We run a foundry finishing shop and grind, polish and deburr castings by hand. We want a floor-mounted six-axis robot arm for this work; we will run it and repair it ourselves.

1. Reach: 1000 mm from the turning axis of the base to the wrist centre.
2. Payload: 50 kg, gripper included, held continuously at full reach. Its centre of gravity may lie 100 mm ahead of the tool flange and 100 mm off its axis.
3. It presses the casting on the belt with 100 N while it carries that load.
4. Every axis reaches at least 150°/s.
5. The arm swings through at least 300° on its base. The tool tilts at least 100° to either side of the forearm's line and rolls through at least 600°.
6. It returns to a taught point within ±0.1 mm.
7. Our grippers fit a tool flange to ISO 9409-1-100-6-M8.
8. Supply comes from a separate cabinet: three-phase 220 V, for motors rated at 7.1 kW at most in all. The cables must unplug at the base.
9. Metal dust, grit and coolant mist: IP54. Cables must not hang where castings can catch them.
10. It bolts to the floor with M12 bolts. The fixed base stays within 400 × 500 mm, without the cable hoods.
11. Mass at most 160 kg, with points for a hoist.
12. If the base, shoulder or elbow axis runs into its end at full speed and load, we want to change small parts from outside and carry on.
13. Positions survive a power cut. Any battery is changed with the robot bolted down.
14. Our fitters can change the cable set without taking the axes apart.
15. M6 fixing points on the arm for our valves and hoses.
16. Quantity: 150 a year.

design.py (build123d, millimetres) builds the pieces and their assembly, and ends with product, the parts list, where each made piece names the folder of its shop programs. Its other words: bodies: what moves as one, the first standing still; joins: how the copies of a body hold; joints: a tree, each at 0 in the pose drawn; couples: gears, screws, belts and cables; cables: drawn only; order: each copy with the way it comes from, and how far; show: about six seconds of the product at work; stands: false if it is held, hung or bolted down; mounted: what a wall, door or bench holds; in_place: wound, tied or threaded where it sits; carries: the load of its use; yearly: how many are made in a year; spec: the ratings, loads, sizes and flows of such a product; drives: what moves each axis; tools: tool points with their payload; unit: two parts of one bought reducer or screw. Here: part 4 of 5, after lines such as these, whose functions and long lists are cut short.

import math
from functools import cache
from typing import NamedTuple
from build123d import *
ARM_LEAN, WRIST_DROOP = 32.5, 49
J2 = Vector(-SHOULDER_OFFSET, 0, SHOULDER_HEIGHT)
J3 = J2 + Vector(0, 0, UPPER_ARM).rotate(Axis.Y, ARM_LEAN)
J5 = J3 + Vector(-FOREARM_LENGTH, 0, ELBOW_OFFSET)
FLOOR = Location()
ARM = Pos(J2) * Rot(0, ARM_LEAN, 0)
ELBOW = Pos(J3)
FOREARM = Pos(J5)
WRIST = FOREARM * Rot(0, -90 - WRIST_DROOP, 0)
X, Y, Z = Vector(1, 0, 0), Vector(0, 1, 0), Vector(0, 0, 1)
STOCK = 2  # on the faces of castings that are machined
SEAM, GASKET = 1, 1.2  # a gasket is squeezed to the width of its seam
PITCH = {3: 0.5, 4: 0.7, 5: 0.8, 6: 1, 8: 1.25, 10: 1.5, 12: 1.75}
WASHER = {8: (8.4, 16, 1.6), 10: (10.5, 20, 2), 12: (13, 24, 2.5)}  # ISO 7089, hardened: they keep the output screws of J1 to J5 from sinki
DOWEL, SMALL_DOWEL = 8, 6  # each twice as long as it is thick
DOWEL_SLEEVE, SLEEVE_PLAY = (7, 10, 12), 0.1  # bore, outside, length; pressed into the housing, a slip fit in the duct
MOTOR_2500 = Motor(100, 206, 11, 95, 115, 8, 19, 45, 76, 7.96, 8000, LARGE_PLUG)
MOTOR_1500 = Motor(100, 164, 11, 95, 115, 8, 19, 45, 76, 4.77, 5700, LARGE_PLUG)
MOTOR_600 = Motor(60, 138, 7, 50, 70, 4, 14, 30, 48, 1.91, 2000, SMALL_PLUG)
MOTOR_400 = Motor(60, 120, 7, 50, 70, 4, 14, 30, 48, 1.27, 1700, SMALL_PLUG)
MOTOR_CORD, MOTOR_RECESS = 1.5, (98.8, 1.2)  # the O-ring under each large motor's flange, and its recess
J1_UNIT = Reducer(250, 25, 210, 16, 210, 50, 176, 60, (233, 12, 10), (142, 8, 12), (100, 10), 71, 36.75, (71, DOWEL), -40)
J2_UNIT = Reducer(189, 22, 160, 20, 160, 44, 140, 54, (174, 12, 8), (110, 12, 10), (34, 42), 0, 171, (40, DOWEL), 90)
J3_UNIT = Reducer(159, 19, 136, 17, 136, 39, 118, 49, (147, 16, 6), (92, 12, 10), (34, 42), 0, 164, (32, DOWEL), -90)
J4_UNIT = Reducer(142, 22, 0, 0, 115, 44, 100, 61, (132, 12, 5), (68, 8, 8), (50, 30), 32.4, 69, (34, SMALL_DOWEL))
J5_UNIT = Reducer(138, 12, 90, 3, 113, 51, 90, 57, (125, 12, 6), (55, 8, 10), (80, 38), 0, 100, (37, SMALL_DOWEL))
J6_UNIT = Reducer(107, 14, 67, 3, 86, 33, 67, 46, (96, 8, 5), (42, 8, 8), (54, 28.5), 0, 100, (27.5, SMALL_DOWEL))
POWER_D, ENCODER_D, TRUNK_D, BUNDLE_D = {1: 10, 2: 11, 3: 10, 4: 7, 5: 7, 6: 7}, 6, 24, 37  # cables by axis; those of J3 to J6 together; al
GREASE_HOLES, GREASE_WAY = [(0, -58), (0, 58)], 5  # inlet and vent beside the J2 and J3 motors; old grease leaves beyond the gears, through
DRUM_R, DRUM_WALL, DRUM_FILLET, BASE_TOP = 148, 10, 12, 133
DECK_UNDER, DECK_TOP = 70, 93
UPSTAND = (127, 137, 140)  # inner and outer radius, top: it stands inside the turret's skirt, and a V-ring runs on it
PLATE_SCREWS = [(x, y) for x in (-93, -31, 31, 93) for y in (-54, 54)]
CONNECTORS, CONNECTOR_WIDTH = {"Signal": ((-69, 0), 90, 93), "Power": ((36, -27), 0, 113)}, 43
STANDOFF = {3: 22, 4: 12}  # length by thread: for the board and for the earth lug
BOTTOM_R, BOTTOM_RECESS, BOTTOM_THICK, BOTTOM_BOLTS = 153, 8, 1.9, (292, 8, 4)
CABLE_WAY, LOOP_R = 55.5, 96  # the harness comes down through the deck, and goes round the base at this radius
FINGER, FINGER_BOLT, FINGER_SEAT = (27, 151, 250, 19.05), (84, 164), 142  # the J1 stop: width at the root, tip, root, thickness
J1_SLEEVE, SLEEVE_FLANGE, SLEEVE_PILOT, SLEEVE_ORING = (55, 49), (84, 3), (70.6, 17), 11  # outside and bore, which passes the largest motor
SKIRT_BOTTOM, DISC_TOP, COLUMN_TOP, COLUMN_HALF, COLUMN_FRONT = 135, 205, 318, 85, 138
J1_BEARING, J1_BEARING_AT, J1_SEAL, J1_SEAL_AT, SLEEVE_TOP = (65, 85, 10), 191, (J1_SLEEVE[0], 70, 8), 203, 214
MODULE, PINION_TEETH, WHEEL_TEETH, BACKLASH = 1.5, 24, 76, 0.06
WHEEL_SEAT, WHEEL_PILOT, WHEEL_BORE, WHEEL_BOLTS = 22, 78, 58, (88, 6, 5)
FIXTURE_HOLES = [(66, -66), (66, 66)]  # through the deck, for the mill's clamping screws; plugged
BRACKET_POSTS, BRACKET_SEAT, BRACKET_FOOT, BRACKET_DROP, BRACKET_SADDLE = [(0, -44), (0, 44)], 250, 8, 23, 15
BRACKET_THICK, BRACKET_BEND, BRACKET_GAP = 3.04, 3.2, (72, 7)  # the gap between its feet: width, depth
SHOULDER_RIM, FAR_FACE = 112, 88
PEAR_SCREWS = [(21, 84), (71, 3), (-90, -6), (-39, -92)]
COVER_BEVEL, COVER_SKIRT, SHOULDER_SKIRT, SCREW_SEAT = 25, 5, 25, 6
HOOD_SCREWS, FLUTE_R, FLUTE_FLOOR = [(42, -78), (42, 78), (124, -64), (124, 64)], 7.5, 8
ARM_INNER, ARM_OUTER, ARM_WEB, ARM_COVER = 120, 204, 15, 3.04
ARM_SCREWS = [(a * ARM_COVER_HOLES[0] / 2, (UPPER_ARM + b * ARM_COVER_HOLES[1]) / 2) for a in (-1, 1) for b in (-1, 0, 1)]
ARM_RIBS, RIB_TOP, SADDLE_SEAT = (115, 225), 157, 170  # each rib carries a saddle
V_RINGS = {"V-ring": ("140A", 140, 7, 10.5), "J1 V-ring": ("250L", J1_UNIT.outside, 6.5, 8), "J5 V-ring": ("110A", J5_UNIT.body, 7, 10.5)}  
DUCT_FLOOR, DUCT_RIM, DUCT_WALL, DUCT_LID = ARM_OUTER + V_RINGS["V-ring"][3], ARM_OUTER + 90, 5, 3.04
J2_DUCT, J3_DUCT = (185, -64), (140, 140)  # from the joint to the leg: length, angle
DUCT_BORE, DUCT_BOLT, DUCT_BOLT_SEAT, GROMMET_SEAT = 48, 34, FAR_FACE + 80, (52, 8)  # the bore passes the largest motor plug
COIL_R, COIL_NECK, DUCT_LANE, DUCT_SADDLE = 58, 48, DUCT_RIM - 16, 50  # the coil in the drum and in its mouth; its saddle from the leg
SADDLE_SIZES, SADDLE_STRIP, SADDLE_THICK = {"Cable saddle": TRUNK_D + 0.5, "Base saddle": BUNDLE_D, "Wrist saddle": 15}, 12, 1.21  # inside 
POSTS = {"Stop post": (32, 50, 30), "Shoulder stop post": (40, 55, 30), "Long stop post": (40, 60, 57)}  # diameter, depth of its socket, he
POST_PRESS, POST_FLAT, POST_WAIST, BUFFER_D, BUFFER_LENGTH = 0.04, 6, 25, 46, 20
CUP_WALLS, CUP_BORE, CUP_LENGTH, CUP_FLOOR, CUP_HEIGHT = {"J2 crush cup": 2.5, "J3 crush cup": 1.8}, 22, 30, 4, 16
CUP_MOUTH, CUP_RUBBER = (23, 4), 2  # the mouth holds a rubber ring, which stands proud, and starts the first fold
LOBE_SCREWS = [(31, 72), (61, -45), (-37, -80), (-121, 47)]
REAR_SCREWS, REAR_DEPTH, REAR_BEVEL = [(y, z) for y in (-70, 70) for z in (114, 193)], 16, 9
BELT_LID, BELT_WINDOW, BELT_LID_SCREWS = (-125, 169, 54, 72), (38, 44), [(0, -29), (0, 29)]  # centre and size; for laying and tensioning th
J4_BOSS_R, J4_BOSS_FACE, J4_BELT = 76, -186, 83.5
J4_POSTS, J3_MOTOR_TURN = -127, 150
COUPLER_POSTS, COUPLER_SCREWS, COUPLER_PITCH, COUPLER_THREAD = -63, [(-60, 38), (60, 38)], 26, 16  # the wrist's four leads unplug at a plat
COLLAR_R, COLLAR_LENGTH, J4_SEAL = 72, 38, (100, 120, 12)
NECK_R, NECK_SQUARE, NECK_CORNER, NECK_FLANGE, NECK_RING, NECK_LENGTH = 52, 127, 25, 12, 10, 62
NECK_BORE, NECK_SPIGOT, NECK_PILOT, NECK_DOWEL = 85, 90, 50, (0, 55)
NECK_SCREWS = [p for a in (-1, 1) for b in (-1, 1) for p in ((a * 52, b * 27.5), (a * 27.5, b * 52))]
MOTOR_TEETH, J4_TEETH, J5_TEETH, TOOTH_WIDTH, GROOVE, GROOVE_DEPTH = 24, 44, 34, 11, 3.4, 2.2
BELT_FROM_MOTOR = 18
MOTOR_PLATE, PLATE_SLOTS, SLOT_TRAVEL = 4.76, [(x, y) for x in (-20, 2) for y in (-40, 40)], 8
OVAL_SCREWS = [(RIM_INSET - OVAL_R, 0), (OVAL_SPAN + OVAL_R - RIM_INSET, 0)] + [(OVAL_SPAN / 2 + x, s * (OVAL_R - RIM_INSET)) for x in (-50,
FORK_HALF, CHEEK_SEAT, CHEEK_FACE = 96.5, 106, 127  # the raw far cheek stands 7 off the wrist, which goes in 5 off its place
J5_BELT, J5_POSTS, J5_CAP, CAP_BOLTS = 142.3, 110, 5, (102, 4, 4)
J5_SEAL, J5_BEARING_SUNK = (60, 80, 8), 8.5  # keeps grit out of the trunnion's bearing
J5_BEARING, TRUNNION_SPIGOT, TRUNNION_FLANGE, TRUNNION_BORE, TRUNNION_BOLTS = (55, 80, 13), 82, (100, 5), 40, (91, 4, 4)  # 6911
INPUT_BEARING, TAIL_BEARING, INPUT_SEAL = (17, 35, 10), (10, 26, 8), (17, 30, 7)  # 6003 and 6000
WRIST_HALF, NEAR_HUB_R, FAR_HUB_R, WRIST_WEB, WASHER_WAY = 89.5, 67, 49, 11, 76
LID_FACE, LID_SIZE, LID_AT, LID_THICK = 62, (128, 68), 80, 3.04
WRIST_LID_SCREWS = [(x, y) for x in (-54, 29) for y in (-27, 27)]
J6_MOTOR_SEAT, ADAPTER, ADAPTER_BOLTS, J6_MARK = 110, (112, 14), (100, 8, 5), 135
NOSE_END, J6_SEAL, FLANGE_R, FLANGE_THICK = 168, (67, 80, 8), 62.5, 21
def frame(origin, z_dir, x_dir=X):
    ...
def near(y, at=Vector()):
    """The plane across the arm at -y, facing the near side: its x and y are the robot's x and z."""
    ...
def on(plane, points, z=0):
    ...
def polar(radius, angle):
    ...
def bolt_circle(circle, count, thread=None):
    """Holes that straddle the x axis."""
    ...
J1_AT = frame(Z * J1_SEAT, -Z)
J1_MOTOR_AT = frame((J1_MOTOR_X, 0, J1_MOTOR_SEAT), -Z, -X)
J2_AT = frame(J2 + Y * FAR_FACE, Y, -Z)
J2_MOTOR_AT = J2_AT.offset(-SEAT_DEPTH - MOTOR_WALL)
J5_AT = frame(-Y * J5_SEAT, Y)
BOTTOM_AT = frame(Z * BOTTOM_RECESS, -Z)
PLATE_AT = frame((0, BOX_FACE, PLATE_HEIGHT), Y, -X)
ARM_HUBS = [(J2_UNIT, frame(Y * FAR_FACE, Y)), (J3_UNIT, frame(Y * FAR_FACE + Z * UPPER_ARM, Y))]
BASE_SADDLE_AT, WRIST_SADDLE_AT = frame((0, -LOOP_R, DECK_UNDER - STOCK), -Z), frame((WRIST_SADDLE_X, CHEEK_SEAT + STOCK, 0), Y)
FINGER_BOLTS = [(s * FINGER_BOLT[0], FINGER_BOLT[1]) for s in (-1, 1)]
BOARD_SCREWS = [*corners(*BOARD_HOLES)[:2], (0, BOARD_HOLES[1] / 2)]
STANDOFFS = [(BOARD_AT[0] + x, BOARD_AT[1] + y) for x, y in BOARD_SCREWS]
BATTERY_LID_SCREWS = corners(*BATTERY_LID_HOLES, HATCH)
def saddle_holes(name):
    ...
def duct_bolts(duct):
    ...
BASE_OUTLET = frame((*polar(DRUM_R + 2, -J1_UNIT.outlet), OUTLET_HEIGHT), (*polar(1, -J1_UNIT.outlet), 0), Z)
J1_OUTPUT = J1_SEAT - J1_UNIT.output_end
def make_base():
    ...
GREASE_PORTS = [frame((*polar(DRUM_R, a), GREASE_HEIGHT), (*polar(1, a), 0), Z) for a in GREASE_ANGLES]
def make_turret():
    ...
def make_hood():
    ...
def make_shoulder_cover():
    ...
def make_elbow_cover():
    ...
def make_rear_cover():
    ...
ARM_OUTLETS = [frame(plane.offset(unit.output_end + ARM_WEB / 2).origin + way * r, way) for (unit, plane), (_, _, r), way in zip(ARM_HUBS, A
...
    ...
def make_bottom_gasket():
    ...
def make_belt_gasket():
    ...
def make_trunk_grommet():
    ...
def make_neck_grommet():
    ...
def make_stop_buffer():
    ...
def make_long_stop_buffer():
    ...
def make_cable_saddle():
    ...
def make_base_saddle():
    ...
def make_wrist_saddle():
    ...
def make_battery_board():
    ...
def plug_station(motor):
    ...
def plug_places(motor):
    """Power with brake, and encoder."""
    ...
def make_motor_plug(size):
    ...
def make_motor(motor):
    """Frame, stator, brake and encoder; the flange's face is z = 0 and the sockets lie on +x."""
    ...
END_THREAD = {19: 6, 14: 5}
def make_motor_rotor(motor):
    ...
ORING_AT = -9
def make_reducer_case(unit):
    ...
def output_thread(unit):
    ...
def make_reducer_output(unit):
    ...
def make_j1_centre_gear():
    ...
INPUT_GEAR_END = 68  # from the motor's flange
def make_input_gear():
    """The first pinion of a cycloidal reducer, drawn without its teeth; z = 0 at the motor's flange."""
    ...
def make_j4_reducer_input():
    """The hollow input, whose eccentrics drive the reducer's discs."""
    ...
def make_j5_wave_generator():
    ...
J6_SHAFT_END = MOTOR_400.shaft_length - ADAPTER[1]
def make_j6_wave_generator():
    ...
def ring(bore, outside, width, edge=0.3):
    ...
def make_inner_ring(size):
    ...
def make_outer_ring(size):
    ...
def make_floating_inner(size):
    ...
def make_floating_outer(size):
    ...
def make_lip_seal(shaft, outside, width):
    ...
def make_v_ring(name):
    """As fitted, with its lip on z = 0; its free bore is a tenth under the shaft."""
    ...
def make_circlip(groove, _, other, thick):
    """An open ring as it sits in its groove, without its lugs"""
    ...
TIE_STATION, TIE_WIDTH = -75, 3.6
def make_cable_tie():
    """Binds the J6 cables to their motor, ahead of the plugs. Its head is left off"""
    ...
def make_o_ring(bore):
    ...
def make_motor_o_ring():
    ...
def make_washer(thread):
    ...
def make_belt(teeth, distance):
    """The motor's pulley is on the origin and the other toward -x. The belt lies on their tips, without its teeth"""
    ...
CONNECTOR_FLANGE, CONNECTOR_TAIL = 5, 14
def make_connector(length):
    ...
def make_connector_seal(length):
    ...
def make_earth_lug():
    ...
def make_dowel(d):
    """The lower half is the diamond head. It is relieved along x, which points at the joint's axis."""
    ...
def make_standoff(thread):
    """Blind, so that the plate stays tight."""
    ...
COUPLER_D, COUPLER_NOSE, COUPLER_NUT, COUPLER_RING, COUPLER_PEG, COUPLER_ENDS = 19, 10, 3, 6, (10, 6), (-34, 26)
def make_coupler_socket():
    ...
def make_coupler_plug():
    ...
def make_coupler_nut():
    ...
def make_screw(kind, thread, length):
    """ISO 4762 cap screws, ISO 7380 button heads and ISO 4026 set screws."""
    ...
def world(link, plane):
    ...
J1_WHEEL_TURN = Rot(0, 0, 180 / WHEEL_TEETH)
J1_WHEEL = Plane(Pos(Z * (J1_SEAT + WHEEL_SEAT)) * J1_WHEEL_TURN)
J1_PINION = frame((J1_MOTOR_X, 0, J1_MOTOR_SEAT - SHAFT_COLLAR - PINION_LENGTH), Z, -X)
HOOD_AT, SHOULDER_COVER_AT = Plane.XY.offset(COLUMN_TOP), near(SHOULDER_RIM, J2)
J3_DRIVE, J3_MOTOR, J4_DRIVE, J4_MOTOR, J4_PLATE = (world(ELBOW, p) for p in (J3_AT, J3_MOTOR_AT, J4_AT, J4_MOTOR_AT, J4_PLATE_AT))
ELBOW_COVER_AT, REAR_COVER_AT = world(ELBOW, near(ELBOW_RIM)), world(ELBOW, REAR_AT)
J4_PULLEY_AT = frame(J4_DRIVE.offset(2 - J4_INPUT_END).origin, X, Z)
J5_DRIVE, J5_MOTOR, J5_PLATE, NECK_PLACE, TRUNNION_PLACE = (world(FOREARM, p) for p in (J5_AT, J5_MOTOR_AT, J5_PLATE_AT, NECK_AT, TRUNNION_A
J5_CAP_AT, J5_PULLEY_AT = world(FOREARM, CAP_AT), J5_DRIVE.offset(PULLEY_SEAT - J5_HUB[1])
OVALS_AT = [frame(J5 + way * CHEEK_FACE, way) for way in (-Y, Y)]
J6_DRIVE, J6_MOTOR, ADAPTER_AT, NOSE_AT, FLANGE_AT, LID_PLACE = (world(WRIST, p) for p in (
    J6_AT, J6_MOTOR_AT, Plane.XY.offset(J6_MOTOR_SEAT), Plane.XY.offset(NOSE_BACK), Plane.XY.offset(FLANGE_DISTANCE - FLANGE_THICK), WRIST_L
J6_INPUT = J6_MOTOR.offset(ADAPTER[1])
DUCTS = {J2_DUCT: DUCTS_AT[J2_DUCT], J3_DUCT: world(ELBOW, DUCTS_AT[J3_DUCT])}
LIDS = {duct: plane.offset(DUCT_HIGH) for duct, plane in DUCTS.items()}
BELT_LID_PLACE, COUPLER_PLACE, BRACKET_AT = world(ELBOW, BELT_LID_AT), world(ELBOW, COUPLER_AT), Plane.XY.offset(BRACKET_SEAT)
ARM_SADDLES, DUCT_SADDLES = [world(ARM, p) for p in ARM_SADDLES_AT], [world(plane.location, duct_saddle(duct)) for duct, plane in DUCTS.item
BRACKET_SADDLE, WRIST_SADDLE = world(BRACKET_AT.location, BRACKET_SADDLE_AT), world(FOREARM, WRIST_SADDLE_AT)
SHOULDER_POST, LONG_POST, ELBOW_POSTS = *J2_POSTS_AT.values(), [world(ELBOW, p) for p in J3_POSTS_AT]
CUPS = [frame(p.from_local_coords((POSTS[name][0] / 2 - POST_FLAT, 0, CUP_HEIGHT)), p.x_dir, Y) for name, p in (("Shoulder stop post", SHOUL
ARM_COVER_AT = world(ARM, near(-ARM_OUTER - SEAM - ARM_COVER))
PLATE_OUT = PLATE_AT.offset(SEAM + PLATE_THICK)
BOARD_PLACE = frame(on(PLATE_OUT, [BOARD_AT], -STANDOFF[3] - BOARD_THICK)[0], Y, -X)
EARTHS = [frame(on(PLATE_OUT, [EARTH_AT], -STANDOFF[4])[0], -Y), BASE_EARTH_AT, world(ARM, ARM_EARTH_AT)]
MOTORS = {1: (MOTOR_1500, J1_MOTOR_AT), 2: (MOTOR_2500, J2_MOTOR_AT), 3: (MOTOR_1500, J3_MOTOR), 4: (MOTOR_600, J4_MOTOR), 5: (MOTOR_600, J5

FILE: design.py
UNITS = {1: (J1_UNIT, J1_AT), 2: (J2_UNIT, J2_AT), 3: (J3_UNIT, J3_DRIVE), 4: (J4_UNIT, J4_DRIVE), 5: (J5_UNIT, J5_DRIVE), 6: (J6_UNIT, J6_DRIVE)}
OUTPUT_AT = {1: J1_AT, 2: world(ARM, ARM_HUBS[0][1]), 3: world(ARM, ARM_HUBS[1][1]), 4: J4_DRIVE, 5: world(WRIST, J5_AT), 6: J6_DRIVE}
HOUSING = {1: "turret", 2: "turret", 3: "elbow", 4: "elbow", 5: "forearm", 6: "wrist"}  # carries the motor and the reducer's case
DRIVEN = {1: "base", 2: "upper arm", 3: "upper arm", 4: "forearm", 5: "wrist", 6: "flange"}  # carries the reducer's output
WEBS = {1: J1_OUTPUT - DECK_UNDER, 2: ARM_WEB, 3: ARM_WEB, 4: NECK_LENGTH - NECK_WEB, 5: WRIST_WEB}  # the aluminium under the output screws' washers
TOOL_WAY = FLANGE_AT.z_dir


def at(plane, z=0):
    return plane.offset(z).location


def sealing(plane):
    return at(plane, (SEAM - GASKET) / 2)


def connector_place(name, z):
    spot, turn, _ = CONNECTORS[name]
    return at(PLATE_OUT, z) * Pos(*spot) * Rot(0, 0, turn)


def plugs(axis):
    motor, plane = MOTORS[axis]
    return [plane.location * p * make_motor_plug(motor.plug) for p in plug_places(motor)]


class Screws(NamedTuple):
    body: str
    thread: int
    length: int
    points: list  # under the heads
    way: Vector  # out of the holes
    kind: str = "ISO4762"


def set_of(body, thread, length, plane, points, z, way=1, kind="ISO4762"):
    return Screws(body, thread, length, on(plane, points, z), plane.z_dir * way, kind)


def motor_screws(axis, length):
    motor, plane = MOTORS[axis]
    return set_of(HOUSING[axis], motor.screw, length, plane, bolt_circle(motor.circle, 4), -motor.flange, -1)


def case_screws(axis, length, beyond=0):
    unit, plane = UNITS[axis]
    return set_of(HOUSING[axis], unit.case_bolts[2], length, plane, bolt_circle(*unit.case_bolts), unit.flange + beyond)


def output_screws(axis, length, web=None):
    unit, plane = UNITS[axis][0], OUTPUT_AT[axis]
    thread = unit.output_bolts[2]
    return set_of(DRIVEN[axis], thread, length, plane, bolt_circle(*unit.output_bolts), unit.output_end + (web or WEBS[axis] + WASHER[thread][2]))


def set_screw(body, thread, length, plane, way, radius, z):
    """Its tip on a shaft or flat of that radius."""
    return Screws(body, thread, length, [plane.offset(z).origin + way * (radius + length)], way, "ISO4026")


def saddle_screws(body, name, *planes, length=8):
    return Screws(body, 4, length, [p for plane in planes for p in on(plane, saddle_holes(name), SADDLE_THICK)], planes[0].z_dir)


# The reducers' and the stop finger's screws are class 10.9, tightened to M5 7, M6 12, M8 30, M10 55 and M12 100 N m.
# At a friction of 0.15 the outputs of J1 to J5 then hold 3900, 2970, 2480, 760 and 990 N m, and their washers press the aluminium with 150 MPa at most.
SCREWS = {
    "Stop finger screw": set_of("base", 12, 40, Plane.XY, FINGER_BOLTS, FINGER_SEAT + FINGER[3]),
    "Base saddle screw": saddle_screws("base", "Base saddle", BASE_SADDLE_AT),
    "Connector plate screw": set_of("base", 4, 14, PLATE_OUT, PLATE_SCREWS, 0),
    "Bottom cover screw": set_of("base", 4, 10, BOTTOM_AT, bolt_circle(*BOTTOM_BOLTS), SEAM + BOTTOM_THICK, kind="ISO7380"),
    "Connector screw": set_of("base", 4, 10, PLATE_OUT, CONNECTOR_SCREWS, SEAM + CONNECTOR_FLANGE),
    "Board screw": set_of("base", 3, 6, BOARD_PLACE, BOARD_SCREWS, 0, -1),
    "Battery lid screw": set_of("base", 4, 10, PLATE_OUT, BATTERY_LID_SCREWS, SEAM + LID_THICK, kind="ISO7380"),
    "Earth screw": set_of("base", 4, 6, EARTHS[0], [(0, 0)], 0.8),
    "Base earth screw": set_of("base", 4, 8, EARTHS[1], [(0, 0)], 0.8),
    "Arm earth screw": set_of("upper arm", 4, 8, EARTHS[2], [(0, 0)], 0.8),
    "J1 output screw": output_screws(1, 40),
    "J1 case screw": case_screws(1, 45),
    "J1 motor screw": motor_screws(1, 25),
    "J1 wheel screw": set_of("J1 input", 5, 20, J1_WHEEL, bolt_circle(*WHEEL_BOLTS), WHEEL_SCREW_SEAT),
    "J1 pinion screw": set_screw("J1 rotor", 5, 6, J1_PINION, J1_PINION.y_dir, shaft_r(MOTOR_1500.shaft), PINION_SCREW),
    "Bracket screw": set_of("turret", 5, 12, BRACKET_AT, BRACKET_POSTS, BRACKET_THICK),
    "Bracket saddle screw": saddle_screws("turret", "Base saddle", BRACKET_SADDLE, length=6),
    "J2 cup screw": set_of("turret", 6, 14, CUPS[0], [(0, 0)], CUP_FLOOR),
    "J3 upper cup screw": set_of("elbow", 6, 14, CUPS[1], [(0, 0)], CUP_FLOOR),
    "J3 lower cup screw": set_of("elbow", 6, 14, CUPS[2], [(0, 0)], CUP_FLOOR),
    "Grease inlet plug": set_of("turret", 10, 10, GREASE_PORTS[0], [(0, 0)], -1.5, kind="ISO4026"),
    "Grease vent plug": set_of("turret", 10, 10, GREASE_PORTS[1], [(0, 0)], -1.5, kind="ISO4026"),
    "Grease outlet plug": set_of("base", 10, 10, BASE_OUTLET, [(0, 0)], -4, kind="ISO4026"),
    "J2 outlet plug": set_of("upper arm", 6, 8, world(ARM, ARM_OUTLETS[0]), [(0, 0)], -1, kind="ISO4026"),
    "J3 outlet plug": set_of("upper arm", 6, 8, world(ARM, ARM_OUTLETS[1]), [(0, 0)], -1, kind="ISO4026"),
    "Deck plug": set_of("turret", 8, 10, Plane.XY, FIXTURE_HOLES, DISC_TOP + 1),
    "Hood screw": set_of("turret", 5, 20, HOOD_AT, HOOD_SCREWS, SEAM + FLUTE_FLOOR),
    "Shoulder cover screw": set_of("turret", 5, 16, SHOULDER_COVER_AT, PEAR_SCREWS, SEAM + SCREW_SEAT),
    "J2 case screw": case_screws(2, 40),
    "J2 motor screw": motor_screws(2, 25),
    "J2 grease plug": set_of("turret", 6, 8, J2_MOTOR_AT, GREASE_HOLES, 0, -1),
    "J2 draw screw": set_of("J2 rotor", 6, 35, J2_MOTOR_AT, [(0, 0)], INPUT_GEAR_END),
    "J2 output screw": output_screws(2, 30),
    "J3 case screw": case_screws(3, 35),
    "J3 motor screw": motor_screws(3, 25),
    "J3 grease plug": set_of("elbow", 6, 8, J3_MOTOR, GREASE_HOLES, 0, -1),
    "J3 draw screw": set_of("J3 rotor", 6, 35, J3_MOTOR, [(0, 0)], INPUT_GEAR_END),
    "J3 output screw": output_screws(3, 30),
    "Arm cover screw": set_of("upper arm", 4, 12, ARM_COVER_AT, ARM_SCREWS, 0, -1, "ISO7380"),
    "Arm saddle screw": saddle_screws("upper arm", "Cable saddle", *ARM_SADDLES),
    "J2 duct screw": set_of("turret", 6, 100, DUCTS[J2_DUCT], duct_bolts(J2_DUCT), DUCT_BOLT_SEAT - FAR_FACE),
    "J3 duct screw": set_of("elbow", 6, 100, DUCTS[J3_DUCT], duct_bolts(J3_DUCT), DUCT_BOLT_SEAT - FAR_FACE),
    "J2 saddle screw": saddle_screws("turret", "Cable saddle", DUCT_SADDLES[0]),
    "J3 saddle screw": saddle_screws("elbow", "Cable saddle", DUCT_SADDLES[1]),
    "J2 lid screw": set_of("turret", 4, 12, LIDS[J2_DUCT], lid_screws(J2_DUCT), SEAM + DUCT_LID, kind="ISO7380"),
    "J3 lid screw": set_of("elbow", 4, 12, LIDS[J3_DUCT], lid_screws(J3_DUCT), SEAM + DUCT_LID, kind="ISO7380"),
    "Coupler plate screw": set_of("elbow", 5, 12, COUPLER_PLACE, COUPLER_SCREWS, BRACKET_THICK),
    "Elbow cover screw": set_of("elbow", 5, 16, ELBOW_COVER_AT, LOBE_SCREWS, SEAM + SCREW_SEAT),
    "Rear cover screw": set_of("elbow", 5, 16, REAR_COVER_AT, REAR_SCREWS, SEAM + SCREW_SEAT),
    "Belt lid screw": set_of("elbow", 4, 12, BELT_LID_PLACE, BELT_LID_SCREWS, SEAM + LID_THICK, kind="ISO7380"),
    "J4 case screw": case_screws(4, 65, COLLAR_SCREW_SEAT),
    "J4 motor screw": motor_screws(4, 12),
    "J4 plate screw": set_of("elbow", 5, 14, J4_PLATE, PLATE_SLOTS, MOTOR_PLATE),
    "J4 motor pulley screw": set_screw("J4 rotor", 4, 8, J4_MOTOR, J4_MOTOR.y_dir, shaft_r(MOTOR_600.shaft), PULLEY_SCREW),
    "J4 pulley screw": set_of("J4 input", 3, 12, J4_PULLEY_AT, bolt_circle(*J4_PULLEY_BOLTS), J4_PULLEY_SEAT),
    "J4 output screw": output_screws(4, 25),
    "Upper neck screw": set_of("forearm", 6, 25, NECK_PLACE, [p for p in NECK_SCREWS if p[0] > 0], NECK_FLANGE),
    "Lower neck screw": set_of("forearm", 6, 25, NECK_PLACE, [p for p in NECK_SCREWS if p[0] < 0], NECK_FLANGE),
    "J5 case screw": set_of("forearm", 6, 20, J5_CAP_AT, bolt_circle(*J5_UNIT.case_bolts), 0),
    "J5 cap screw": set_of("forearm", 4, 12, J5_CAP_AT, bolt_circle(*CAP_BOLTS), J5_CAP),
    "J5 motor screw": motor_screws(5, 12),
    "J5 plate screw": set_of("forearm", 5, 14, J5_PLATE, PLATE_SLOTS, MOTOR_PLATE),
    "J5 motor pulley screw": set_screw("J5 rotor", 4, 8, J5_MOTOR, J5_MOTOR.y_dir, shaft_r(MOTOR_600.shaft), PULLEY_SCREW),
    "J5 pulley screw": set_of("J5 input", END_HOLE[0], 12, J5_PULLEY_AT, [(0, 0)], WASHER_SUNK - END_WASHER[2], -1, "ISO7380"),
    "J5 output screw": output_screws(5, 30),
    "Trunnion screw": set_of("forearm", 4, 14, TRUNNION_PLACE, bolt_circle(*TRUNNION_BOLTS), TRUNNION_FLANGE[1]),
    "Wrist saddle screw": saddle_screws("forearm", "Wrist saddle", WRIST_SADDLE),
    "J5 gauge plug": Screws("forearm", 8, 10, [J5 + J5_GAUGE], Y, "ISO4026"),
    "Near oval screw": set_of("forearm", 4, 12, OVALS_AT[0], OVAL_SCREWS, SEAM + OVAL_SEAT),
    "Far oval screw": set_of("forearm", 4, 12, OVALS_AT[1], OVAL_SCREWS, SEAM + OVAL_SEAT),
    "J6 motor screw": motor_screws(6, 14),
    "J6 draw screw": set_of("J6 rotor", 5, 12, J6_INPUT, [(0, 0)], J6_SHAFT_END + END_WASHER[2]),
    "Adapter screw": set_of("wrist", ADAPTER_BOLTS[2], 20, ADAPTER_AT, ADAPTER_SCREWS, ADAPTER_SCREW_SEAT),
    "J6 case screw": case_screws(6, 45, NOSE_SCREW_SEAT),
    "J6 output screw": output_screws(6, 16, FLANGE_SCREW_SEAT - FLANGE_SEAT),
    "Wrist lid screw": set_of("wrist", 4, 10, LID_PLACE, WRIST_LID_SCREWS, SEAM + LID_THICK, kind="ISO7380"),
}
# The plugs, and the screws whose threads open into a grease room, are set in a removable anaerobic sealant, which also locks them
SEALED = ["J2 motor screw", "J3 motor screw", *(name for name in SCREWS if name.endswith("plug"))]


def screws(name):
    s = SCREWS[name]
    return [Plane(origin=p, z_dir=s.way).location * make_screw(s.kind, s.thread, s.length) for p in s.points]


def washers(axis):
    unit, plane = UNITS[axis][0], OUTPUT_AT[axis]
    return [plane.location * Pos(x, y, unit.output_end + WEBS[axis]) * make_washer(unit.output_bolts[2]) for x, y in bolt_circle(*unit.output_bolts)]


def dowel(axis):
    unit, plane = UNITS[axis][0], OUTPUT_AT[axis]
    return plane.location * Pos(unit.dowel[0], 0, unit.output_end - unit.dowel[1]) * make_dowel(unit.dowel[1])


# ================================================================ harness
# Torsion cable, with ETFE cores in polyurethane. Saddles grip it in the base, on the turret's bracket, in each duct, twice in the upper arm and in the forearm's far cheek,
# and a tie on the J6 motor. It lies free for 430 mm across J1, 440 across J4 and 290 across J5. Across J2 and J3 it doesn't twist, but winds and unwinds like a clock spring:
# 1.8 to 2.5 turns, whose radius in the drum goes from 62 to 45.
# It is fitted and changed ready made, from the base up and plugs first: these pass the J1 sleeve and the ducts, and the wrist's four leads have couplers in the elbow.
# Not drawn: the rubber wrap that the saddles squeeze, and the knife slit in each grommet
LEAD_D, LEAD_LANE, BUNDLE_BEND, TRUNK_BEND, WRIST_BEND = 3, 148, 46, 30.5, 25
TRUNK_PLACE, LOOSE_PLACES = Vector(-4.6, 3.9), {(1, -1): (12.1, -2.1), (1, 1): (11, 6.9), (2, -1): (4.5, -11.1), (2, 1): (-5.5, -11.8)}  # in the J1 sleeve
TRUNK_RING, TRUNK_STEP = 8.5, 47  # seven cables and an earth lead lie round the J3 power cable
LOOP_LOW, LOOP_HIGH, TURRET_LANE = 29, DECK_UNDER - STOCK - BUNDLE_D / 2, 284
ARM_LANE, COIL_LEAD = SADDLE_SEAT + SADDLE_SIZES["Cable saddle"] / 2, ARM_RIBS[0] - 16
# A coil's corners, from the arm outward: radius and lane. It climbs steeply through the drum's mouth.
COIL = [(COIL_NECK, ARM_LANE), (COIL_NECK, ARM_OUTER), (COIL_NECK + 1, DUCT_FLOOR + 12), (COIL_R - 5, DUCT_FLOOR + 20), *((COIL_R, DUCT_LANE - 5.4 * k) for k in range(7, -1, -1))]
CHEEK_LANE, WRIST_PLACE = CHEEK_SEAT + STOCK + SADDLE_SIZES["Wrist saddle"] / 2, 3.6
LEGS = [on(plane, [(duct[0], 0)], -FAR_FACE)[0] for duct, plane in DUCTS.items()]
# The half lap between the saddle and the connectors lets their plate be drawn 90 mm out of its box.
BASE_LOOP = [("base", Vector(p)) for p in ((0, 0, BASE_TOP), (0, 0, LOOP_LOW), (LOOP_R, 0, LOOP_LOW), (LOOP_R, -LOOP_R, LOOP_HIGH), (-LOOP_R, -LOOP_R, LOOP_HIGH), (-LOOP_R, 62, LOOP_HIGH))]


def coil(centre, arm, housing, duct):
    """From the upper arm, which lies at the angle arm from the joint, clockwise round the axis and out to the duct's leg."""
    start, end = arm - math.degrees(math.acos(COIL_NECK / COIL_LEAD)), duct[1] + math.degrees(math.acos(COIL_R / duct[0]))
    step = ((start - end) % 360 + 360) / len(COIL)
    spot = lambda r, angle, y: on(near(-y, centre), [polar(r, angle)])[0]
    turns = [("upper arm" if k < 4 else housing, spot(r / math.cos(math.radians(step / 2)), start - (k + 0.5) * step, y), 0.9 * r) for k, (r, y) in enumerate(COIL)]
    return [("upper arm", spot(COIL_LEAD, arm, ARM_LANE)), *turns, (housing, spot(*duct, DUCT_LANE))]


J3_COIL = [*coil(J3, 270 - ARM_LEAN, "elbow", J3_DUCT), ("elbow", LEGS[1] + Y * 55)]
TRUNK = [("turret", TRUNK_PLACE + Z * BRACKET_SEAT), ("turret", TRUNK_PLACE + Z * TURRET_LANE), ("turret", LEGS[0] + Y * 44), *coil(J2, 90 - ARM_LEAN, "turret", J2_DUCT)[::-1], *J3_COIL]
ELBOW_RUN = [J3 + Vector(x, 40, 146) for x in (-100, -13)]  # over the coupler plate, to turn round behind it
WRIST_RUN = [("elbow", Vector(J3.X + J4_POSTS, 0, J5.Z)), ("forearm", J5 + X * 190), ("forearm", J5 + Vector(158, CHEEK_LANE, 0)), ("forearm", J5 + Y * CHEEK_LANE), ("wrist", J5 + Y * 44)]
J6_LOOPS = {-1: [(14, 10, -38), (-34, 7, -30)], 1: [(14, -4, -38), (-34, -7, -30)]}  # behind the motor


def lane(path, offset, bend):
    """One cable of a bundle, from its place in the bundle's first run: its corners, each with its radius."""
    points, way = [(path[0][0], path[0][1] + offset)], (path[1][1] - path[0][1]).normalized()
    for (body, corner, *own), (_, ahead, *_) in zip(path[1:], path[2:]):
        onward = (ahead - corner).normalized()
        inward = (onward - way * way.dot(onward)).normalized()
        points.append((body, corner + offset - way * (offset.dot(onward) / (1 + way.dot(onward))), max([bend, *own]) - offset.dot(inward)))
        offset, way = offset.rotate(Axis((0, 0, 0), way.cross(onward)), way.get_angle(onward)), onward
    return [*points, (path[-1][0], path[-1][1] + offset)]


def laid(d, finish, points):
    """A cable along straight runs, with bends of three diameters' radius or more at their corners."""
    ways = [(b[1] - a[1]).normalized() for a, b in zip(points, points[1:])]
    through = [(*points[0], ways[0])]
    for (body, corner, *bend), come, go in zip(points[1:], ways, ways[1:]):
        reach = max(max([3.03 * d, *bend]) * math.tan(math.radians(come.get_angle(go)) / 2), 4)
        through += [(body, corner - come * reach, come), (body, corner + go * reach, go)]
    return {"d": d, "finish": finish, "through": [[body, [round(v, 2) for v in p], [round(v, 4) for v in way]] for body, p, way in [*through, (*points[-1], ways[-1])]]}


def terminal(connector, x, y):
    at = CONNECTORS[connector][0]
    return on(PLATE_OUT, [(at[0] + x, at[1] + y)], -CONNECTOR_TAIL)[0]

def to_turret(pin, place):
    """From a connector's pin round the slack loop in the base, to a place in the J1 sleeve."""
    return [("base", pin), ("base", pin - Y * 65), *lane(BASE_LOOP, place, BUNDLE_BEND)[:0:-1]]


def along_trunk(pin, angle=None):
    place = Vector() if angle is None else Vector(polar(TRUNK_RING, angle))
    return [*to_turret(pin, TRUNK_PLACE + place), *lane(TRUNK, place, TRUNK_BEND)[1:]]


def plug_tail(axis, side, out):
    """On the line by which a cable leaves its motor plug; the wrist's plugs open to the rear."""
    (motor, plane), toward = MOTORS[axis], -1 if axis > 4 else 1
    size = motor.plug
    return HOUSING[axis], plane.from_local_coords((motor.frame / 2 + size.lead, side * size.spacing / 2, plug_station(motor) + toward * (size.long / 2 + out)))


def wrist_place(axis, side):
    """J5's leads lie on the near side, and power over encoder."""
    return Vector(0, 1 if axis == 6 else -1, -side)


def coupler_tail(axis, side, z):
    return "elbow", COUPLER_PLACE.offset(z).origin + wrist_place(axis, side) * COUPLER_PITCH / 2


def servo_cable(axis, side, route):
    return laid(POWER_D[axis] if side < 0 else ENCODER_D, "orange TPU" if side < 0 else "green TPU", route)


def motor_cable(axis, side):
    """From a base connector to a motor, or to a coupler: side -1 is power with brake, side 1 the encoder."""
    row, column = divmod(axis - 1, 3)
    plug = lambda out: plug_tail(axis, side, out)
    pin = terminal("Power", 26 * (column - 1), 14 * row - 7) if side < 0 else terminal("Signal", 14 * row - 7, -28 + 8 * column)
    if axis < 3:
        place = Vector(LOOSE_PLACES[axis, side])
        route = [*to_turret(pin, place), ("turret", place + Z * (BRACKET_SEAT + 20 if axis == 1 else TURRET_LANE))]
        route += [plug(15), plug(0)] if axis == 1 else [("turret", place + Vector(-85, -15, TURRET_LANE)), plug(40), plug(0)]
    else:
        count = 2 * (axis - 3) + (side > 0)
        route = along_trunk(pin, (count - 1) * TRUNK_STEP if count else None)
        if axis < 5:
            route += [plug(45), plug(0)]
        else:
            route += [*(("elbow", p + wrist_place(axis, side) * WRIST_PLACE) for p in ELBOW_RUN), coupler_tail(axis, side, ELBOW_RUN[1].X - COUPLER_PLACE.origin.X), coupler_tail(axis, side, COUPLER_ENDS[1])]
    return servo_cable(axis, side, route)


def wrist_lead(axis, side):
    """From a coupler through the hollow J4 to the J5 or J6 motor."""
    run, end = lane(WRIST_RUN, wrist_place(axis, side) * WRIST_PLACE, WRIST_BEND), plug_tail(axis, side, 0)
    route = [*run[:3], ("forearm", Vector(end[1].X, run[2][1].Y, run[2][1].Z))] if axis == 5 else [*run, *(("wrist", (WRIST * Pos(p)).position) for p in J6_LOOPS[side])]
    return servo_cable(axis, side, [coupler_tail(axis, side, COUPLER_ENDS[0]), coupler_tail(axis, side, COUPLER_ENDS[0] - 7), *route, end])


def plate_lead(finish, start, end, way):
    """From a connector to something else on the connector plate."""
    bend = end + way * 12
    last = [bend] * (way != -Y)
    return laid(LEAD_D, finish, [("base", p) for p in (start, Vector(start.X, LEAD_LANE, start.Z), Vector(bend.X, LEAD_LANE, bend.Z), *last, end)])


def lug_tail(k):
    return on(EARTHS[k], [(0, -9)], 0.8)[0]


def earth_lead(k):
    """From the power connector to the base (1), or with the trunk to the upper arm (2)."""
    start, end = terminal("Power", 38, 10 if k == 1 else -10), lug_tail(k)
    if k == 1:
        return laid(LEAD_D, "yellow TPU", [("base", p) for p in (start, start - Y * 60, Vector(end.X, 90, start.Z), Vector(end.X, end.Y, start.Z), end)])
    return laid(LEAD_D, "yellow TPU", [*along_trunk(start, 180 + 3 * TRUNK_STEP)[:1 - len(J3_COIL)], ("upper arm", end + Y * 14), ("upper arm", end)])


# ================================================================ words for the product
def copies(name, count=None):
    return [f"{name}-{k + 1}" for k in range(count or len(SCREWS[name].points))]


def put(names, way, travel=250):
    return {"put": [n if n[0] == "@" or n[-1].isdigit() and "-" in n else n + "-1" for n in names.split(", ")], "from": tuple(way), "travel": travel}


def first(names):
    return {"put": [n + "-1" for n in names.split(", ")]}


def tighten(name, travel=None):
    return {"put": copies(name), "from": tuple(SCREWS[name].way), "travel": travel or SCREWS[name].length + 200}


def group(name, *steps):
    return {"group": name, "steps": list(steps)}


def washers_of(axis):
    return ", ".join(copies(f"J{axis} washer", UNITS[axis][0].output_bolts[1]))


def plug_in(axis, travel=30):
    return put(f"J{axis} motor plug-1, J{axis} motor plug-2", MOTORS[axis][1].x_dir, travel)


def motor_steps(axis):
    return [first(f"J{axis} motor, J{axis} motor rotor"), plug_in(axis)]


def stop_steps(k, post, cup, screw):
    way = CUPS[k].z_dir
    return [group(f"stop {k + 1}", {"put": [post]}, put(cup, way, 30), tighten(screw), put(f"Stop buffer-{k + 1}", way, 30)), put(f"@stop {k + 1}", Y)]


def duct_steps(k, name, lid):
    j = f"J{k + 1}"
    return [group(j + " duct", first(name), put(f"V-ring-{k}", -Y, 30)), put(f"@{j} duct", Y), tighten(j + " duct screw"), put(f"Cable saddle-{k + 2}", Y), tighten(j + " saddle screw"),
            put(lid + " gasket", Y), put(lid + " lid", Y), tighten(j + " lid screw")]


def four(name):
    return ", ".join(copies(name, len(COUPLERS)))


def cycloidal_steps(axis):
    """J2 and J3: the reducer from the far side, the motor with its input gear from the near side."""
    j = f"J{axis}"
    return [group(j + " reducer", first(f"{j} reducer case, {j} reducer output"), put(j + " O-ring", -Y, 30)), put(f"@{j} reducer", Y), tighten(j + " case screw"), tighten(j + " grease plug"),
            group(j + " motor", *motor_steps(axis), put(j + " motor O-ring", Y, 60), put(j + " input gear", Y, 60), tighten(j + " draw screw")), put(f"@{j} motor", -Y, 300), tighten(j + " motor screw")]


def belt_motor_steps(axis, copy):
    way = MOTORS[axis][1].z_dir
    return group(f"J{axis} motor", *motor_steps(axis), put(f"Motor plate-{copy}", way, 50), tighten(f"J{axis} motor screw"), put(f"Motor pulley-{copy}", way, 50), tighten(f"J{axis} motor pulley screw", 40))


def made(name, material, finish):
    return name, {"folder": name.lower().replace(" ", "_"), "material": material, "finish": finish}


def bought(name, what, finish, grams, material="steel", **more):
    return name, {"bought": what, "finish": finish, "material": material, "grams": grams, **more}


def threads(points, z0, z1, thread):
    return [{"male": False, "d": thread, "pitch": PITCH[thread], "from": [x, y, z0], "to": [x, y, z1]} for x, y in points]


MOTOR_NAMES = {MOTOR_2500: "2.5 kW 220 V 13.8 A, 3000 rpm (5000 at most)", MOTOR_1500: "1.5 kW 220 V 8.2 A, 3000 rpm (5000 at most)",
               MOTOR_600: "600 W 220 V 3.6 A, 3000 rpm (6000 at most)", MOTOR_400: "400 W 220 V 2.4 A, 3000 rpm (6000 at most)"}
UNIT_NAMES = {1: ("hollow cycloidal reducer size 100C, 36.75:1, 980 N m, with main bearings for 2450 N m and seals", 8000, 10200),
              2: ("cycloidal reducer size 35 (189 mm), 171:1, 1081 N m, with main bearings and seals", 3900, 5600),
              3: ("cycloidal reducer size 25 (159 mm), 164:1, 567 N m, with main bearings and seals", 2400, 3700),
              4: ("hollow cycloidal reducer size 140, 69:1, 200 N m, with radial and axial roller bearings for 1160 N m, sealed at both ends and in its bore, greased for life", 1800, 2700),
              5: ("strain wave reducer size 32, 100:1, 178 N m, with crossed-roller bearing", 1550, 1250),
              6: ("strain wave reducer size 25, 100:1, 87 N m, with crossed-roller bearing", 750, 570)}


def drive_pieces(axis):
    (motor, _), (unit, _), (reducer, case, output) = MOTORS[axis], UNITS[axis], UNIT_NAMES[axis]
    servo = f"J{axis} AC servo motor {MOTOR_NAMES[motor]}, with oil seal, 24 V brake, absolute encoder and thermistor"
    tapped_case = {"threads": threads(bolt_circle(*unit.case_bolts), 0, unit.flange, unit.case_bolts[2])} if unit is J5_UNIT else {}
    return [bought(f"J{axis} motor", servo, "black paint", round(0.8 * motor.grams)),
            bought(f"J{axis} motor rotor", servo, "steel", round(0.2 * motor.grams), threads=threads([(0, 0)], motor.shaft_length, motor.shaft_length - 15, END_THREAD[motor.shaft])),
            bought(f"J{axis} motor plug", "keyed right-angle servo plug, " + ("M23, 30 A" if axis < 4 else "miniature, 12 A"), "black plastic", 70 if axis < 4 else 10, "PA6"),
            bought(f"J{axis} reducer case", reducer, "blackened steel", case, **tapped_case),
            bought(f"J{axis} reducer output", reducer, "steel", output, threads=threads(bolt_circle(*unit.output_bolts), unit.output_end, unit.output_end - output_thread(unit), unit.output_bolts[2]))]


def hinge(name, parent, child, plane, axis, travel=None):
    return {"name": name, "type": "hinge", "on": parent, "moves": child, "at": tuple(plane.origin), "axis": tuple(axis), **({"range": travel} if travel else {})}


STAGE = {1: WHEEL_TEETH / PINION_TEETH, 4: J4_TEETH / MOTOR_TEETH, 5: J5_TEETH / MOTOR_TEETH}


def drive(axis, efficiency, rated, peak, speed):
    """What the motor gives through its gearing, but no more than the reducer bears: as a lasting load, and in starting and stopping."""
    torque = MOTORS[axis][0].torque * UNITS[axis][0].ratio * STAGE.get(axis, 1) * efficiency
    return {"joint": f"J{axis}", "by": [f"J{axis} motor-1", f"J{axis} motor rotor-1"], "rated": min(int(torque), rated), "peak": min(int(3 * torque), peak), "speed": speed, "brake": True}


def duct_pieces(k, name, lid):
    return f"{name}, {lid} gasket, {lid} lid, V-ring-{k}, Trunk grommet-{k}, Cable saddle-{k + 2}, {duct_sleeves(k)}"


def duct_sleeves(k):
    return f"Dowel sleeve-{2 * k - 1}, Dowel sleeve-{2 * k}"


def body(name, pieces):
    names = [n if n[-1].isdigit() and "-" in n else n + "-1" for n in pieces.split(", ")]
    for axis in MOTORS:
        names += [f"J{axis} motor-1", f"J{axis} reducer case-1", *copies(f"J{axis} motor plug", 2)] * (HOUSING[axis] == name) + [f"J{axis} reducer output-1"] * (DRIVEN[axis] == name)
    return name, names + [c for screw, s in SCREWS.items() if s.body == name for c in copies(screw)]


GREY = "#c9cacb paint"

if __name__ == "__main__":
    v_ring, base_saddle, cable_saddle = make_v_ring("V-ring"), make_base_saddle(), make_cable_saddle()
    oval_cover, oval_gasket, motor_plate, motor_pulley = make_oval_cover(), make_oval_gasket(), make_motor_plate(), make_motor_pulley()
    assembly = Compound(children=[
        FLOOR * make_base(),  # Base-1
        Pos(Z * FINGER_SEAT) * make_stop_finger(),  # Stop finger-1
        at(frame((0, FINGER[1], FINGER_SEAT + FINGER[3] / 2), Y)) * make_finger_buffer(),  # Finger buffer-1
        *[at(p) * base_saddle for p in (BASE_SADDLE_AT, BRACKET_SADDLE)],  # Base saddle
        Pos(Z * J1_OUTPUT) * make_j1_sleeve(),  # J1 sleeve-1
        Pos(Z * (J1_OUTPUT + SLEEVE_ORING)) * make_o_ring(J1_UNIT.hollow),  # Sleeve O-ring-1
        sealing(BOTTOM_AT) * make_bottom_gasket(),  # Bottom gasket-1
        at(BOTTOM_AT, SEAM) * make_bottom_cover(),  # Bottom cover-1
        sealing(PLATE_AT) * make_connector_gasket(),  # Connector gasket-1
        at(PLATE_AT, SEAM) * make_connector_plate(),  # Connector plate-1
        connector_place("Signal", (SEAM - GASKET) / 2) * make_connector_seal(CONNECTORS["Signal"][2]),  # Connector seal-1
        connector_place("Power", (SEAM - GASKET) / 2) * make_connector_seal(CONNECTORS["Power"][2]),  # Power connector seal-1
        connector_place("Signal", SEAM) * make_connector(CONNECTORS["Signal"][2]),  # Signal connector-1
        connector_place("Power", SEAM) * make_connector(CONNECTORS["Power"][2]),  # Power connector-1
        *[frame(p, -Y).location * make_standoff(3) for p in on(PLATE_OUT, STANDOFFS)],  # Standoff
        at(EARTHS[0], -STANDOFF[4]) * make_standoff(4),  # Earth standoff-1
        at(BOARD_PLACE) * make_battery_board(),  # Battery board-1
        sealing(PLATE_OUT) * make_battery_gasket(),  # Battery gasket-1
        at(PLATE_OUT, SEAM) * make_battery_lid(),  # Battery lid-1
        *[at(p) * make_earth_lug() for p in EARTHS],  # Earth lug
        FLOOR * make_turret(),  # Turret-1
        at(J1_AT) * make_reducer_case(J1_UNIT),  # J1 reducer case-1
        at(J1_AT) * make_reducer_output(J1_UNIT),  # J1 reducer output-1
        J1_WHEEL_TURN * at(J1_AT) * make_j1_centre_gear(),  # J1 centre gear-1
        at(J1_AT, ORING_AT) * make_o_ring(J1_UNIT.spigot),  # J1 O-ring-1
        Pos(Z * J1_SEAL_AT) * make_lip_seal(*J1_SEAL),  # J1 seal-1
        Pos(Z * J1_BEARING_AT) * make_floating_inner(J1_BEARING),  # J1 bearing inner-1
        Pos(Z * J1_BEARING_AT) * make_floating_outer(J1_BEARING),  # J1 bearing outer-1
        Pos(Z * UPSTAND[2]) * make_v_ring("J1 V-ring"),  # J1 V-ring-1
        at(BRACKET_AT) * make_cable_bracket(),  # Cable bracket-1
        at(SHOULDER_POST) * make_shoulder_stop_post(),  # Shoulder stop post-1
        *[at(p) * make_stop_post() for p in ELBOW_POSTS],  # Stop post
        at(CUPS[0]) * make_j2_crush_cup(),  # J2 crush cup-1
        *[at(p) * make_j3_crush_cup() for p in CUPS[1:]],  # J3 crush cup
        *[at(p, CUP_LENGTH - CUP_MOUTH[1]) * make_stop_buffer() for p in CUPS],  # Stop buffer
        at(LONG_POST) * make_long_stop_post(),  # Long stop post-1
        at(LONG_POST, POSTS["Long stop post"][2] - BUFFER_LENGTH - 1) * make_long_stop_buffer(),  # Long stop buffer-1
        at(J1_WHEEL) * make_j1_wheel(),  # J1 wheel-1
        at(J1_PINION) * make_j1_pinion(),  # J1 pinion-1
        at(J1_MOTOR_AT) * make_motor(MOTOR_1500),  # J1 motor-1
        at(J1_MOTOR_AT) * make_motor_rotor(MOTOR_1500),  # J1 motor rotor-1
        at(J1_MOTOR_AT, MOTOR_RECESS[1] / 2) * make_motor_o_ring(),  # J1 motor O-ring-1
        sealing(HOOD_AT) * make_hood_gasket(),  # Hood gasket-1
        at(HOOD_AT, SEAM) * make_hood(),  # Hood-1
        at(J2_AT) * make_reducer_case(J2_UNIT),  # J2 reducer case-1
        at(OUTPUT_AT[2]) * make_reducer_output(J2_UNIT),  # J2 reducer output-1
        at(J2_AT, ORING_AT) * make_o_ring(J2_UNIT.spigot),  # J2 O-ring-1
        at(J2_MOTOR_AT) * make_input_gear(),  # J2 input gear-1
        at(J2_MOTOR_AT) * make_motor(MOTOR_2500),  # J2 motor-1
        at(J2_MOTOR_AT) * make_motor_rotor(MOTOR_2500),  # J2 motor rotor-1
        at(J2_MOTOR_AT, MOTOR_RECESS[1] / 2) * make_motor_o_ring(),  # J2 motor O-ring-1
        sealing(SHOULDER_COVER_AT) * make_shoulder_gasket(),  # Shoulder gasket-1
        at(SHOULDER_COVER_AT, SEAM) * make_shoulder_cover(),  # Shoulder cover-1
        ARM * make_upper_arm(),  # Upper arm-1
        at(ARM_COVER_AT, ARM_COVER + (SEAM - GASKET) / 2) * make_arm_gasket(),  # Arm gasket-1
        at(ARM_COVER_AT) * make_arm_cover(),  # Arm cover-1
        *washers(1),  # J1 washer
        *washers(2),  # J2 washer
        *washers(3),  # J3 washer
        *washers(4),  # J4 washer
        *washers(5),  # J5 washer
        *[dowel(axis) for axis in (1, 2, 3)],  # Dowel
        *[*(dowel(axis) for axis in (4, 5, 6)), at(NECK_PLACE, -SMALL_DOWEL) * Pos(*NECK_DOWEL) * Rot(0, 0, 90) * make_dowel(SMALL_DOWEL)],  # Small dowel
        *[at(plane, -DOWEL_SLEEVE[2] / 2) * Pos(*p) * ring(*DOWEL_SLEEVE) for duct, plane in DUCTS.items() for p in duct_bolts(duct)],  # Dowel sleeve
        *[at(plane, -GROMMET_SEAT[1]) * Pos(duct[0], 0) * make_trunk_grommet() for duct, plane in DUCTS.items()],  # Trunk grommet
        *[at(plane, DUCT_LOW - V_RINGS["V-ring"][3]) * v_ring for plane in DUCTS.values()],  # V-ring
        at(DUCTS[J2_DUCT]) * make_cable_duct(),  # Cable duct-1
        sealing(LIDS[J2_DUCT]) * make_duct_gasket(),  # Duct gasket-1
        at(LIDS[J2_DUCT], SEAM) * make_duct_lid(),  # Duct lid-1
        at(DUCTS[J3_DUCT]) * make_elbow_duct(),  # Elbow duct-1
        sealing(LIDS[J3_DUCT]) * make_elbow_duct_gasket(),  # Elbow duct gasket-1
        at(LIDS[J3_DUCT], SEAM) * make_elbow_duct_lid(),  # Elbow duct lid-1
        *[at(p) * cable_saddle for p in ARM_SADDLES + DUCT_SADDLES],  # Cable saddle
        ELBOW * make_elbow_housing(),  # Elbow housing-1
        at(J3_DRIVE) * make_reducer_case(J3_UNIT),  # J3 reducer case-1
        at(OUTPUT_AT[3]) * make_reducer_output(J3_UNIT),  # J3 reducer output-1
        at(J3_DRIVE, ORING_AT) * make_o_ring(J3_UNIT.spigot),  # J3 O-ring-1
        at(J3_MOTOR) * make_input_gear(),  # J3 input gear-1
        at(J3_MOTOR) * make_motor(MOTOR_1500),  # J3 motor-1
        at(J3_MOTOR) * make_motor_rotor(MOTOR_1500),  # J3 motor rotor-1
        at(J3_MOTOR, MOTOR_RECESS[1] / 2) * make_motor_o_ring(),  # J3 motor O-ring-1
        sealing(ELBOW_COVER_AT) * make_elbow_gasket(),  # Elbow gasket-1
        at(ELBOW_COVER_AT, SEAM) * make_elbow_cover(),  # Elbow cover-1
        sealing(REAR_COVER_AT) * make_rear_gasket(),  # Rear gasket-1
        at(REAR_COVER_AT, SEAM) * make_rear_cover(),  # Rear cover-1
        sealing(BELT_LID_PLACE) * make_belt_gasket(),  # Belt gasket-1
        at(BELT_LID_PLACE, SEAM) * make_belt_lid(),  # Belt lid-1
        at(COUPLER_PLACE) * make_coupler_plate(),  # Coupler plate-1
        *[at(COUPLER_PLACE) * Pos(*p) * make_coupler_socket() for p in COUPLERS],  # Coupler socket
        *[at(COUPLER_PLACE) * Pos(*p) * make_coupler_nut() for p in COUPLERS],  # Coupler nut
        *[at(COUPLER_PLACE) * Pos(*p) * make_coupler_plug() for p in COUPLERS],  # Coupler plug
        at(J4_DRIVE) * make_reducer_case(J4_UNIT),  # J4 reducer case-1
        at(J4_DRIVE) * make_reducer_output(J4_UNIT),  # J4 reducer output-1
        at(J4_DRIVE) * make_j4_reducer_input(),  # J4 reducer input-1
        at(J4_PULLEY_AT) * make_j4_pulley(),  # J4 pulley-1
        at(J4_MOTOR) * make_motor(MOTOR_600),  # J4 motor-1
        at(J4_MOTOR) * make_motor_rotor(MOTOR_600),  # J4 motor rotor-1
        at(J4_MOTOR, BELT_FROM_MOTOR) * Rot(0, 0, 180) * make_belt(J4_TEETH, J4_BELT),  # J4 belt-1
        at(J4_DRIVE, J4_UNIT.flange) * make_j4_collar(),  # J4 collar-1
        at(J4_DRIVE, J4_UNIT.flange + J4_SEAL_AT) * make_lip_seal(*J4_SEAL),  # J4 seal-1
        at(NECK_PLACE, NECK_LENGTH + NECK_PILOT_LENGTH) * make_j4_sleeve(),  # J4 sleeve-1
        at(NECK_PLACE) * make_neck(),  # Neck-1
        at(NECK_PLACE, NECK_WEB + 2) * make_neck_grommet(),  # Neck grommet-1
        FOREARM * make_forearm(),  # Forearm-1
        *[at(p) * motor_plate for p in (J4_PLATE, J5_PLATE)],  # Motor plate
        *[at(p) * motor_pulley for p in (J4_MOTOR, J5_MOTOR)],  # Motor pulley
        at(J5_MOTOR) * make_motor(MOTOR_600),  # J5 motor-1
        at(J5_MOTOR) * make_motor_rotor(MOTOR_600),  # J5 motor rotor-1
        at(J5_PLATE, BELT_FROM_MOTOR) * make_belt(J5_TEETH, J5_BELT),  # J5 belt-1
        at(J5_PULLEY_AT) * make_j5_pulley(),  # J5 pulley-1
        at(J5_DRIVE) * make_reducer_case(J5_UNIT),  # J5 reducer case-1
        at(OUTPUT_AT[5]) * make_reducer_output(J5_UNIT),  # J5 reducer output-1
        at(J5_DRIVE) * make_j5_wave_generator(),  # J5 wave generator-1
        at(J5_DRIVE) * make_j5_input_shaft(),  # J5 input shaft-1
        *[at(J5_DRIVE, start) * parallel_key(KEYED_D, 0, end - start, KEY_FLOOR) for start, end in SHAFT_KEYS],  # J5 key
        at(J5_PULLEY_AT, WASHER_SUNK - END_WASHER[2]) * ring(*END_WASHER, 0.1),  # J5 retaining washer-1
        at(J5_DRIVE, J5_UNIT.flange + V_RINGS["J5 V-ring"][3]) * Rot(180, 0, 0) * make_v_ring("J5 V-ring"),  # J5 V-ring-1
        at(J5_CAP_AT, CAP_ORING) * make_o_ring(J5_UNIT.spigot),  # J5 O-ring-1
        at(J5_CAP_AT, -INPUT_SEAL[2]) * make_lip_seal(*INPUT_SEAL),  # J5 input seal-1
        at(J5_DRIVE, INPUT_BEARING[2]) * make_circlip(*BORE_CLIP),  # Bore circlip-1
        at(J5_DRIVE, -SHAFT_CLIP[3]) * make_circlip(*SHAFT_CLIP),  # Shaft circlip-1
        at(J5_DRIVE, WAVE_CLIP_AT) * make_circlip(*WAVE_CLIP),  # Wave generator circlip-1
        at(WRIST_SADDLE) * make_wrist_saddle(),  # Wrist saddle-1
        at(J5_CAP_AT) * make_j5_input_cap(),  # J5 input cap-1
        at(J5_DRIVE) * make_inner_ring(INPUT_BEARING),  # Input bearing inner-1
        at(J5_DRIVE) * make_outer_ring(INPUT_BEARING),  # Input bearing outer-1
        at(J5_DRIVE, TAIL_SEAT) * make_inner_ring(TAIL_BEARING),  # Tail bearing inner-1
        at(J5_DRIVE, TAIL_SEAT) * make_outer_ring(TAIL_BEARING),  # Tail bearing outer-1
        at(TRUNNION_PLACE) * make_trunnion(),  # Trunnion-1
        at(TRUNNION_PLACE, BEARING_FACE - J5_BEARING[2]) * make_floating_inner(J5_BEARING),  # Trunnion bearing inner-1
        at(TRUNNION_PLACE, BEARING_FACE - J5_BEARING[2]) * make_floating_outer(J5_BEARING),  # Trunnion bearing outer-1
        at(TRUNNION_PLACE, WRIST_HALF - CHEEK_SEAT - J5_SEAL[2]) * make_lip_seal(*J5_SEAL),  # J5 seal-1
        *[sealing(p) * oval_gasket for p in OVALS_AT],  # Oval gasket
        *[at(p, SEAM) * oval_cover for p in OVALS_AT],  # Oval cover
        WRIST * make_wrist_body(),  # Wrist body-1
        sealing(LID_PLACE) * make_wrist_gasket(),  # Wrist gasket-1
        at(LID_PLACE, SEAM) * make_wrist_lid(),  # Wrist lid-1
        at(ADAPTER_AT) * make_j6_adapter(),  # J6 adapter-1
        at(J6_MOTOR) * make_motor(MOTOR_400),  # J6 motor-1
        at(J6_MOTOR) * make_motor_rotor(MOTOR_400),  # J6 motor rotor-1
        at(J6_INPUT) * make_j6_wave_generator(),  # J6 wave generator-1
        at(J6_INPUT, J6_SHAFT_END) * ring(*END_WASHER, 0.1),  # J6 retaining washer-1
        at(J6_MOTOR, TIE_STATION) * make_cable_tie(),  # Cable tie-1
        at(J6_DRIVE) * make_reducer_case(J6_UNIT),  # J6 reducer case-1
        at(J6_DRIVE) * make_reducer_output(J6_UNIT),  # J6 reducer output-1
        at(NOSE_AT) * make_nose_ring(),  # Nose ring-1

        at(NOSE_AT, NOSE_STEP) * make_lip_seal(*J6_SEAL),  # J6 seal-1
        at(NOSE_AT, NOSE_ORING) * make_o_ring(ADAPTER[0]),  # J6 O-ring-1
        at(FLANGE_AT) * make_tool_flange(),  # Tool flange-1
        *plugs(1),  # J1 motor plug
        *plugs(2),  # J2 motor plug
        *plugs(3),  # J3 motor plug
        *plugs(4),  # J4 motor plug
        *plugs(5),  # J5 motor plug
        *plugs(6),  # J6 motor plug
        *screws("Stop finger screw"),  # Stop finger screw
        *screws("Base saddle screw"),  # Base saddle screw
        *screws("Connector plate screw"),  # Connector plate screw
        *screws("Bottom cover screw"),  # Bottom cover screw
        *screws("Connector screw"),  # Connector screw
        *screws("Board screw"),  # Board screw
        *screws("Battery lid screw"),  # Battery lid screw
        *screws("Earth screw"),  # Earth screw
        *screws("Base earth screw"),  # Base earth screw
        *screws("Arm earth screw"),  # Arm earth screw
        *screws("J1 output screw"),  # J1 output screw
        *screws("J1 case screw"),  # J1 case screw
        *screws("J1 motor screw"),  # J1 motor screw
        *screws("J1 wheel screw"),  # J1 wheel screw
        *screws("J1 pinion screw"),  # J1 pinion screw
        *screws("Bracket screw"),  # Bracket screw
        *screws("Bracket saddle screw"),  # Bracket saddle screw
        *screws("J2 cup screw"),  # J2 cup screw
        *screws("J3 upper cup screw"),  # J3 upper cup screw
        *screws("J3 lower cup screw"),  # J3 lower cup screw
        *screws("Grease inlet plug"),  # Grease inlet plug
        *screws("Grease vent plug"),  # Grease vent plug
        *screws("Grease outlet plug"),  # Grease outlet plug
        *screws("J2 outlet plug"),  # J2 outlet plug
        *screws("J3 outlet plug"),  # J3 outlet plug
        *screws("Deck plug"),  # Deck plug
        *screws("Hood screw"),  # Hood screw
        *screws("Shoulder cover screw"),  # Shoulder cover screw
        *screws("J2 case screw"),  # J2 case screw
        *screws("J2 motor screw"),  # J2 motor screw
        *screws("J2 grease plug"),  # J2 grease plug
        *screws("J2 draw screw"),  # J2 draw screw
        *screws("J2 output screw"),  # J2 output screw
        *screws("J3 case screw"),  # J3 case screw
        *screws("J3 motor screw"),  # J3 motor screw
        *screws("J3 grease plug"),  # J3 grease plug
        *screws("J3 draw screw"),  # J3 draw screw
        *screws("J3 output screw"),  # J3 output screw
        *screws("Arm cover screw"),  # Arm cover screw
        *screws("Arm saddle screw"),  # Arm saddle screw
        *screws("J2 duct screw"),  # J2 duct screw
        *screws("J3 duct screw"),  # J3 duct screw
        *screws("J2 saddle screw"),  # J2 saddle screw
        *screws("J3 saddle screw"),  # J3 saddle screw
        *screws("J2 lid screw"),  # J2 lid screw
        *screws("J3 lid screw"),  # J3 lid screw
        *screws("Coupler plate screw"),  # Coupler plate screw
        *screws("Elbow cover screw"),  # Elbow cover screw
        *screws("Rear cover screw"),  # Rear cover screw
        *screws("Belt lid screw"),  # Belt lid screw
        *screws("J4 case screw"),  # J4 case screw
        *screws("J4 motor screw"),  # J4 motor screw
        *screws("J4 plate screw"),  # J4 plate screw
        *screws("J4 motor pulley screw"),  # J4 motor pulley screw
        *screws("J4 pulley screw"),  # J4 pulley screw
        *screws("J4 output screw"),  # J4 output screw
        *screws("Upper neck screw"),  # Upper neck screw
        *screws("Lower neck screw"),  # Lower neck screw
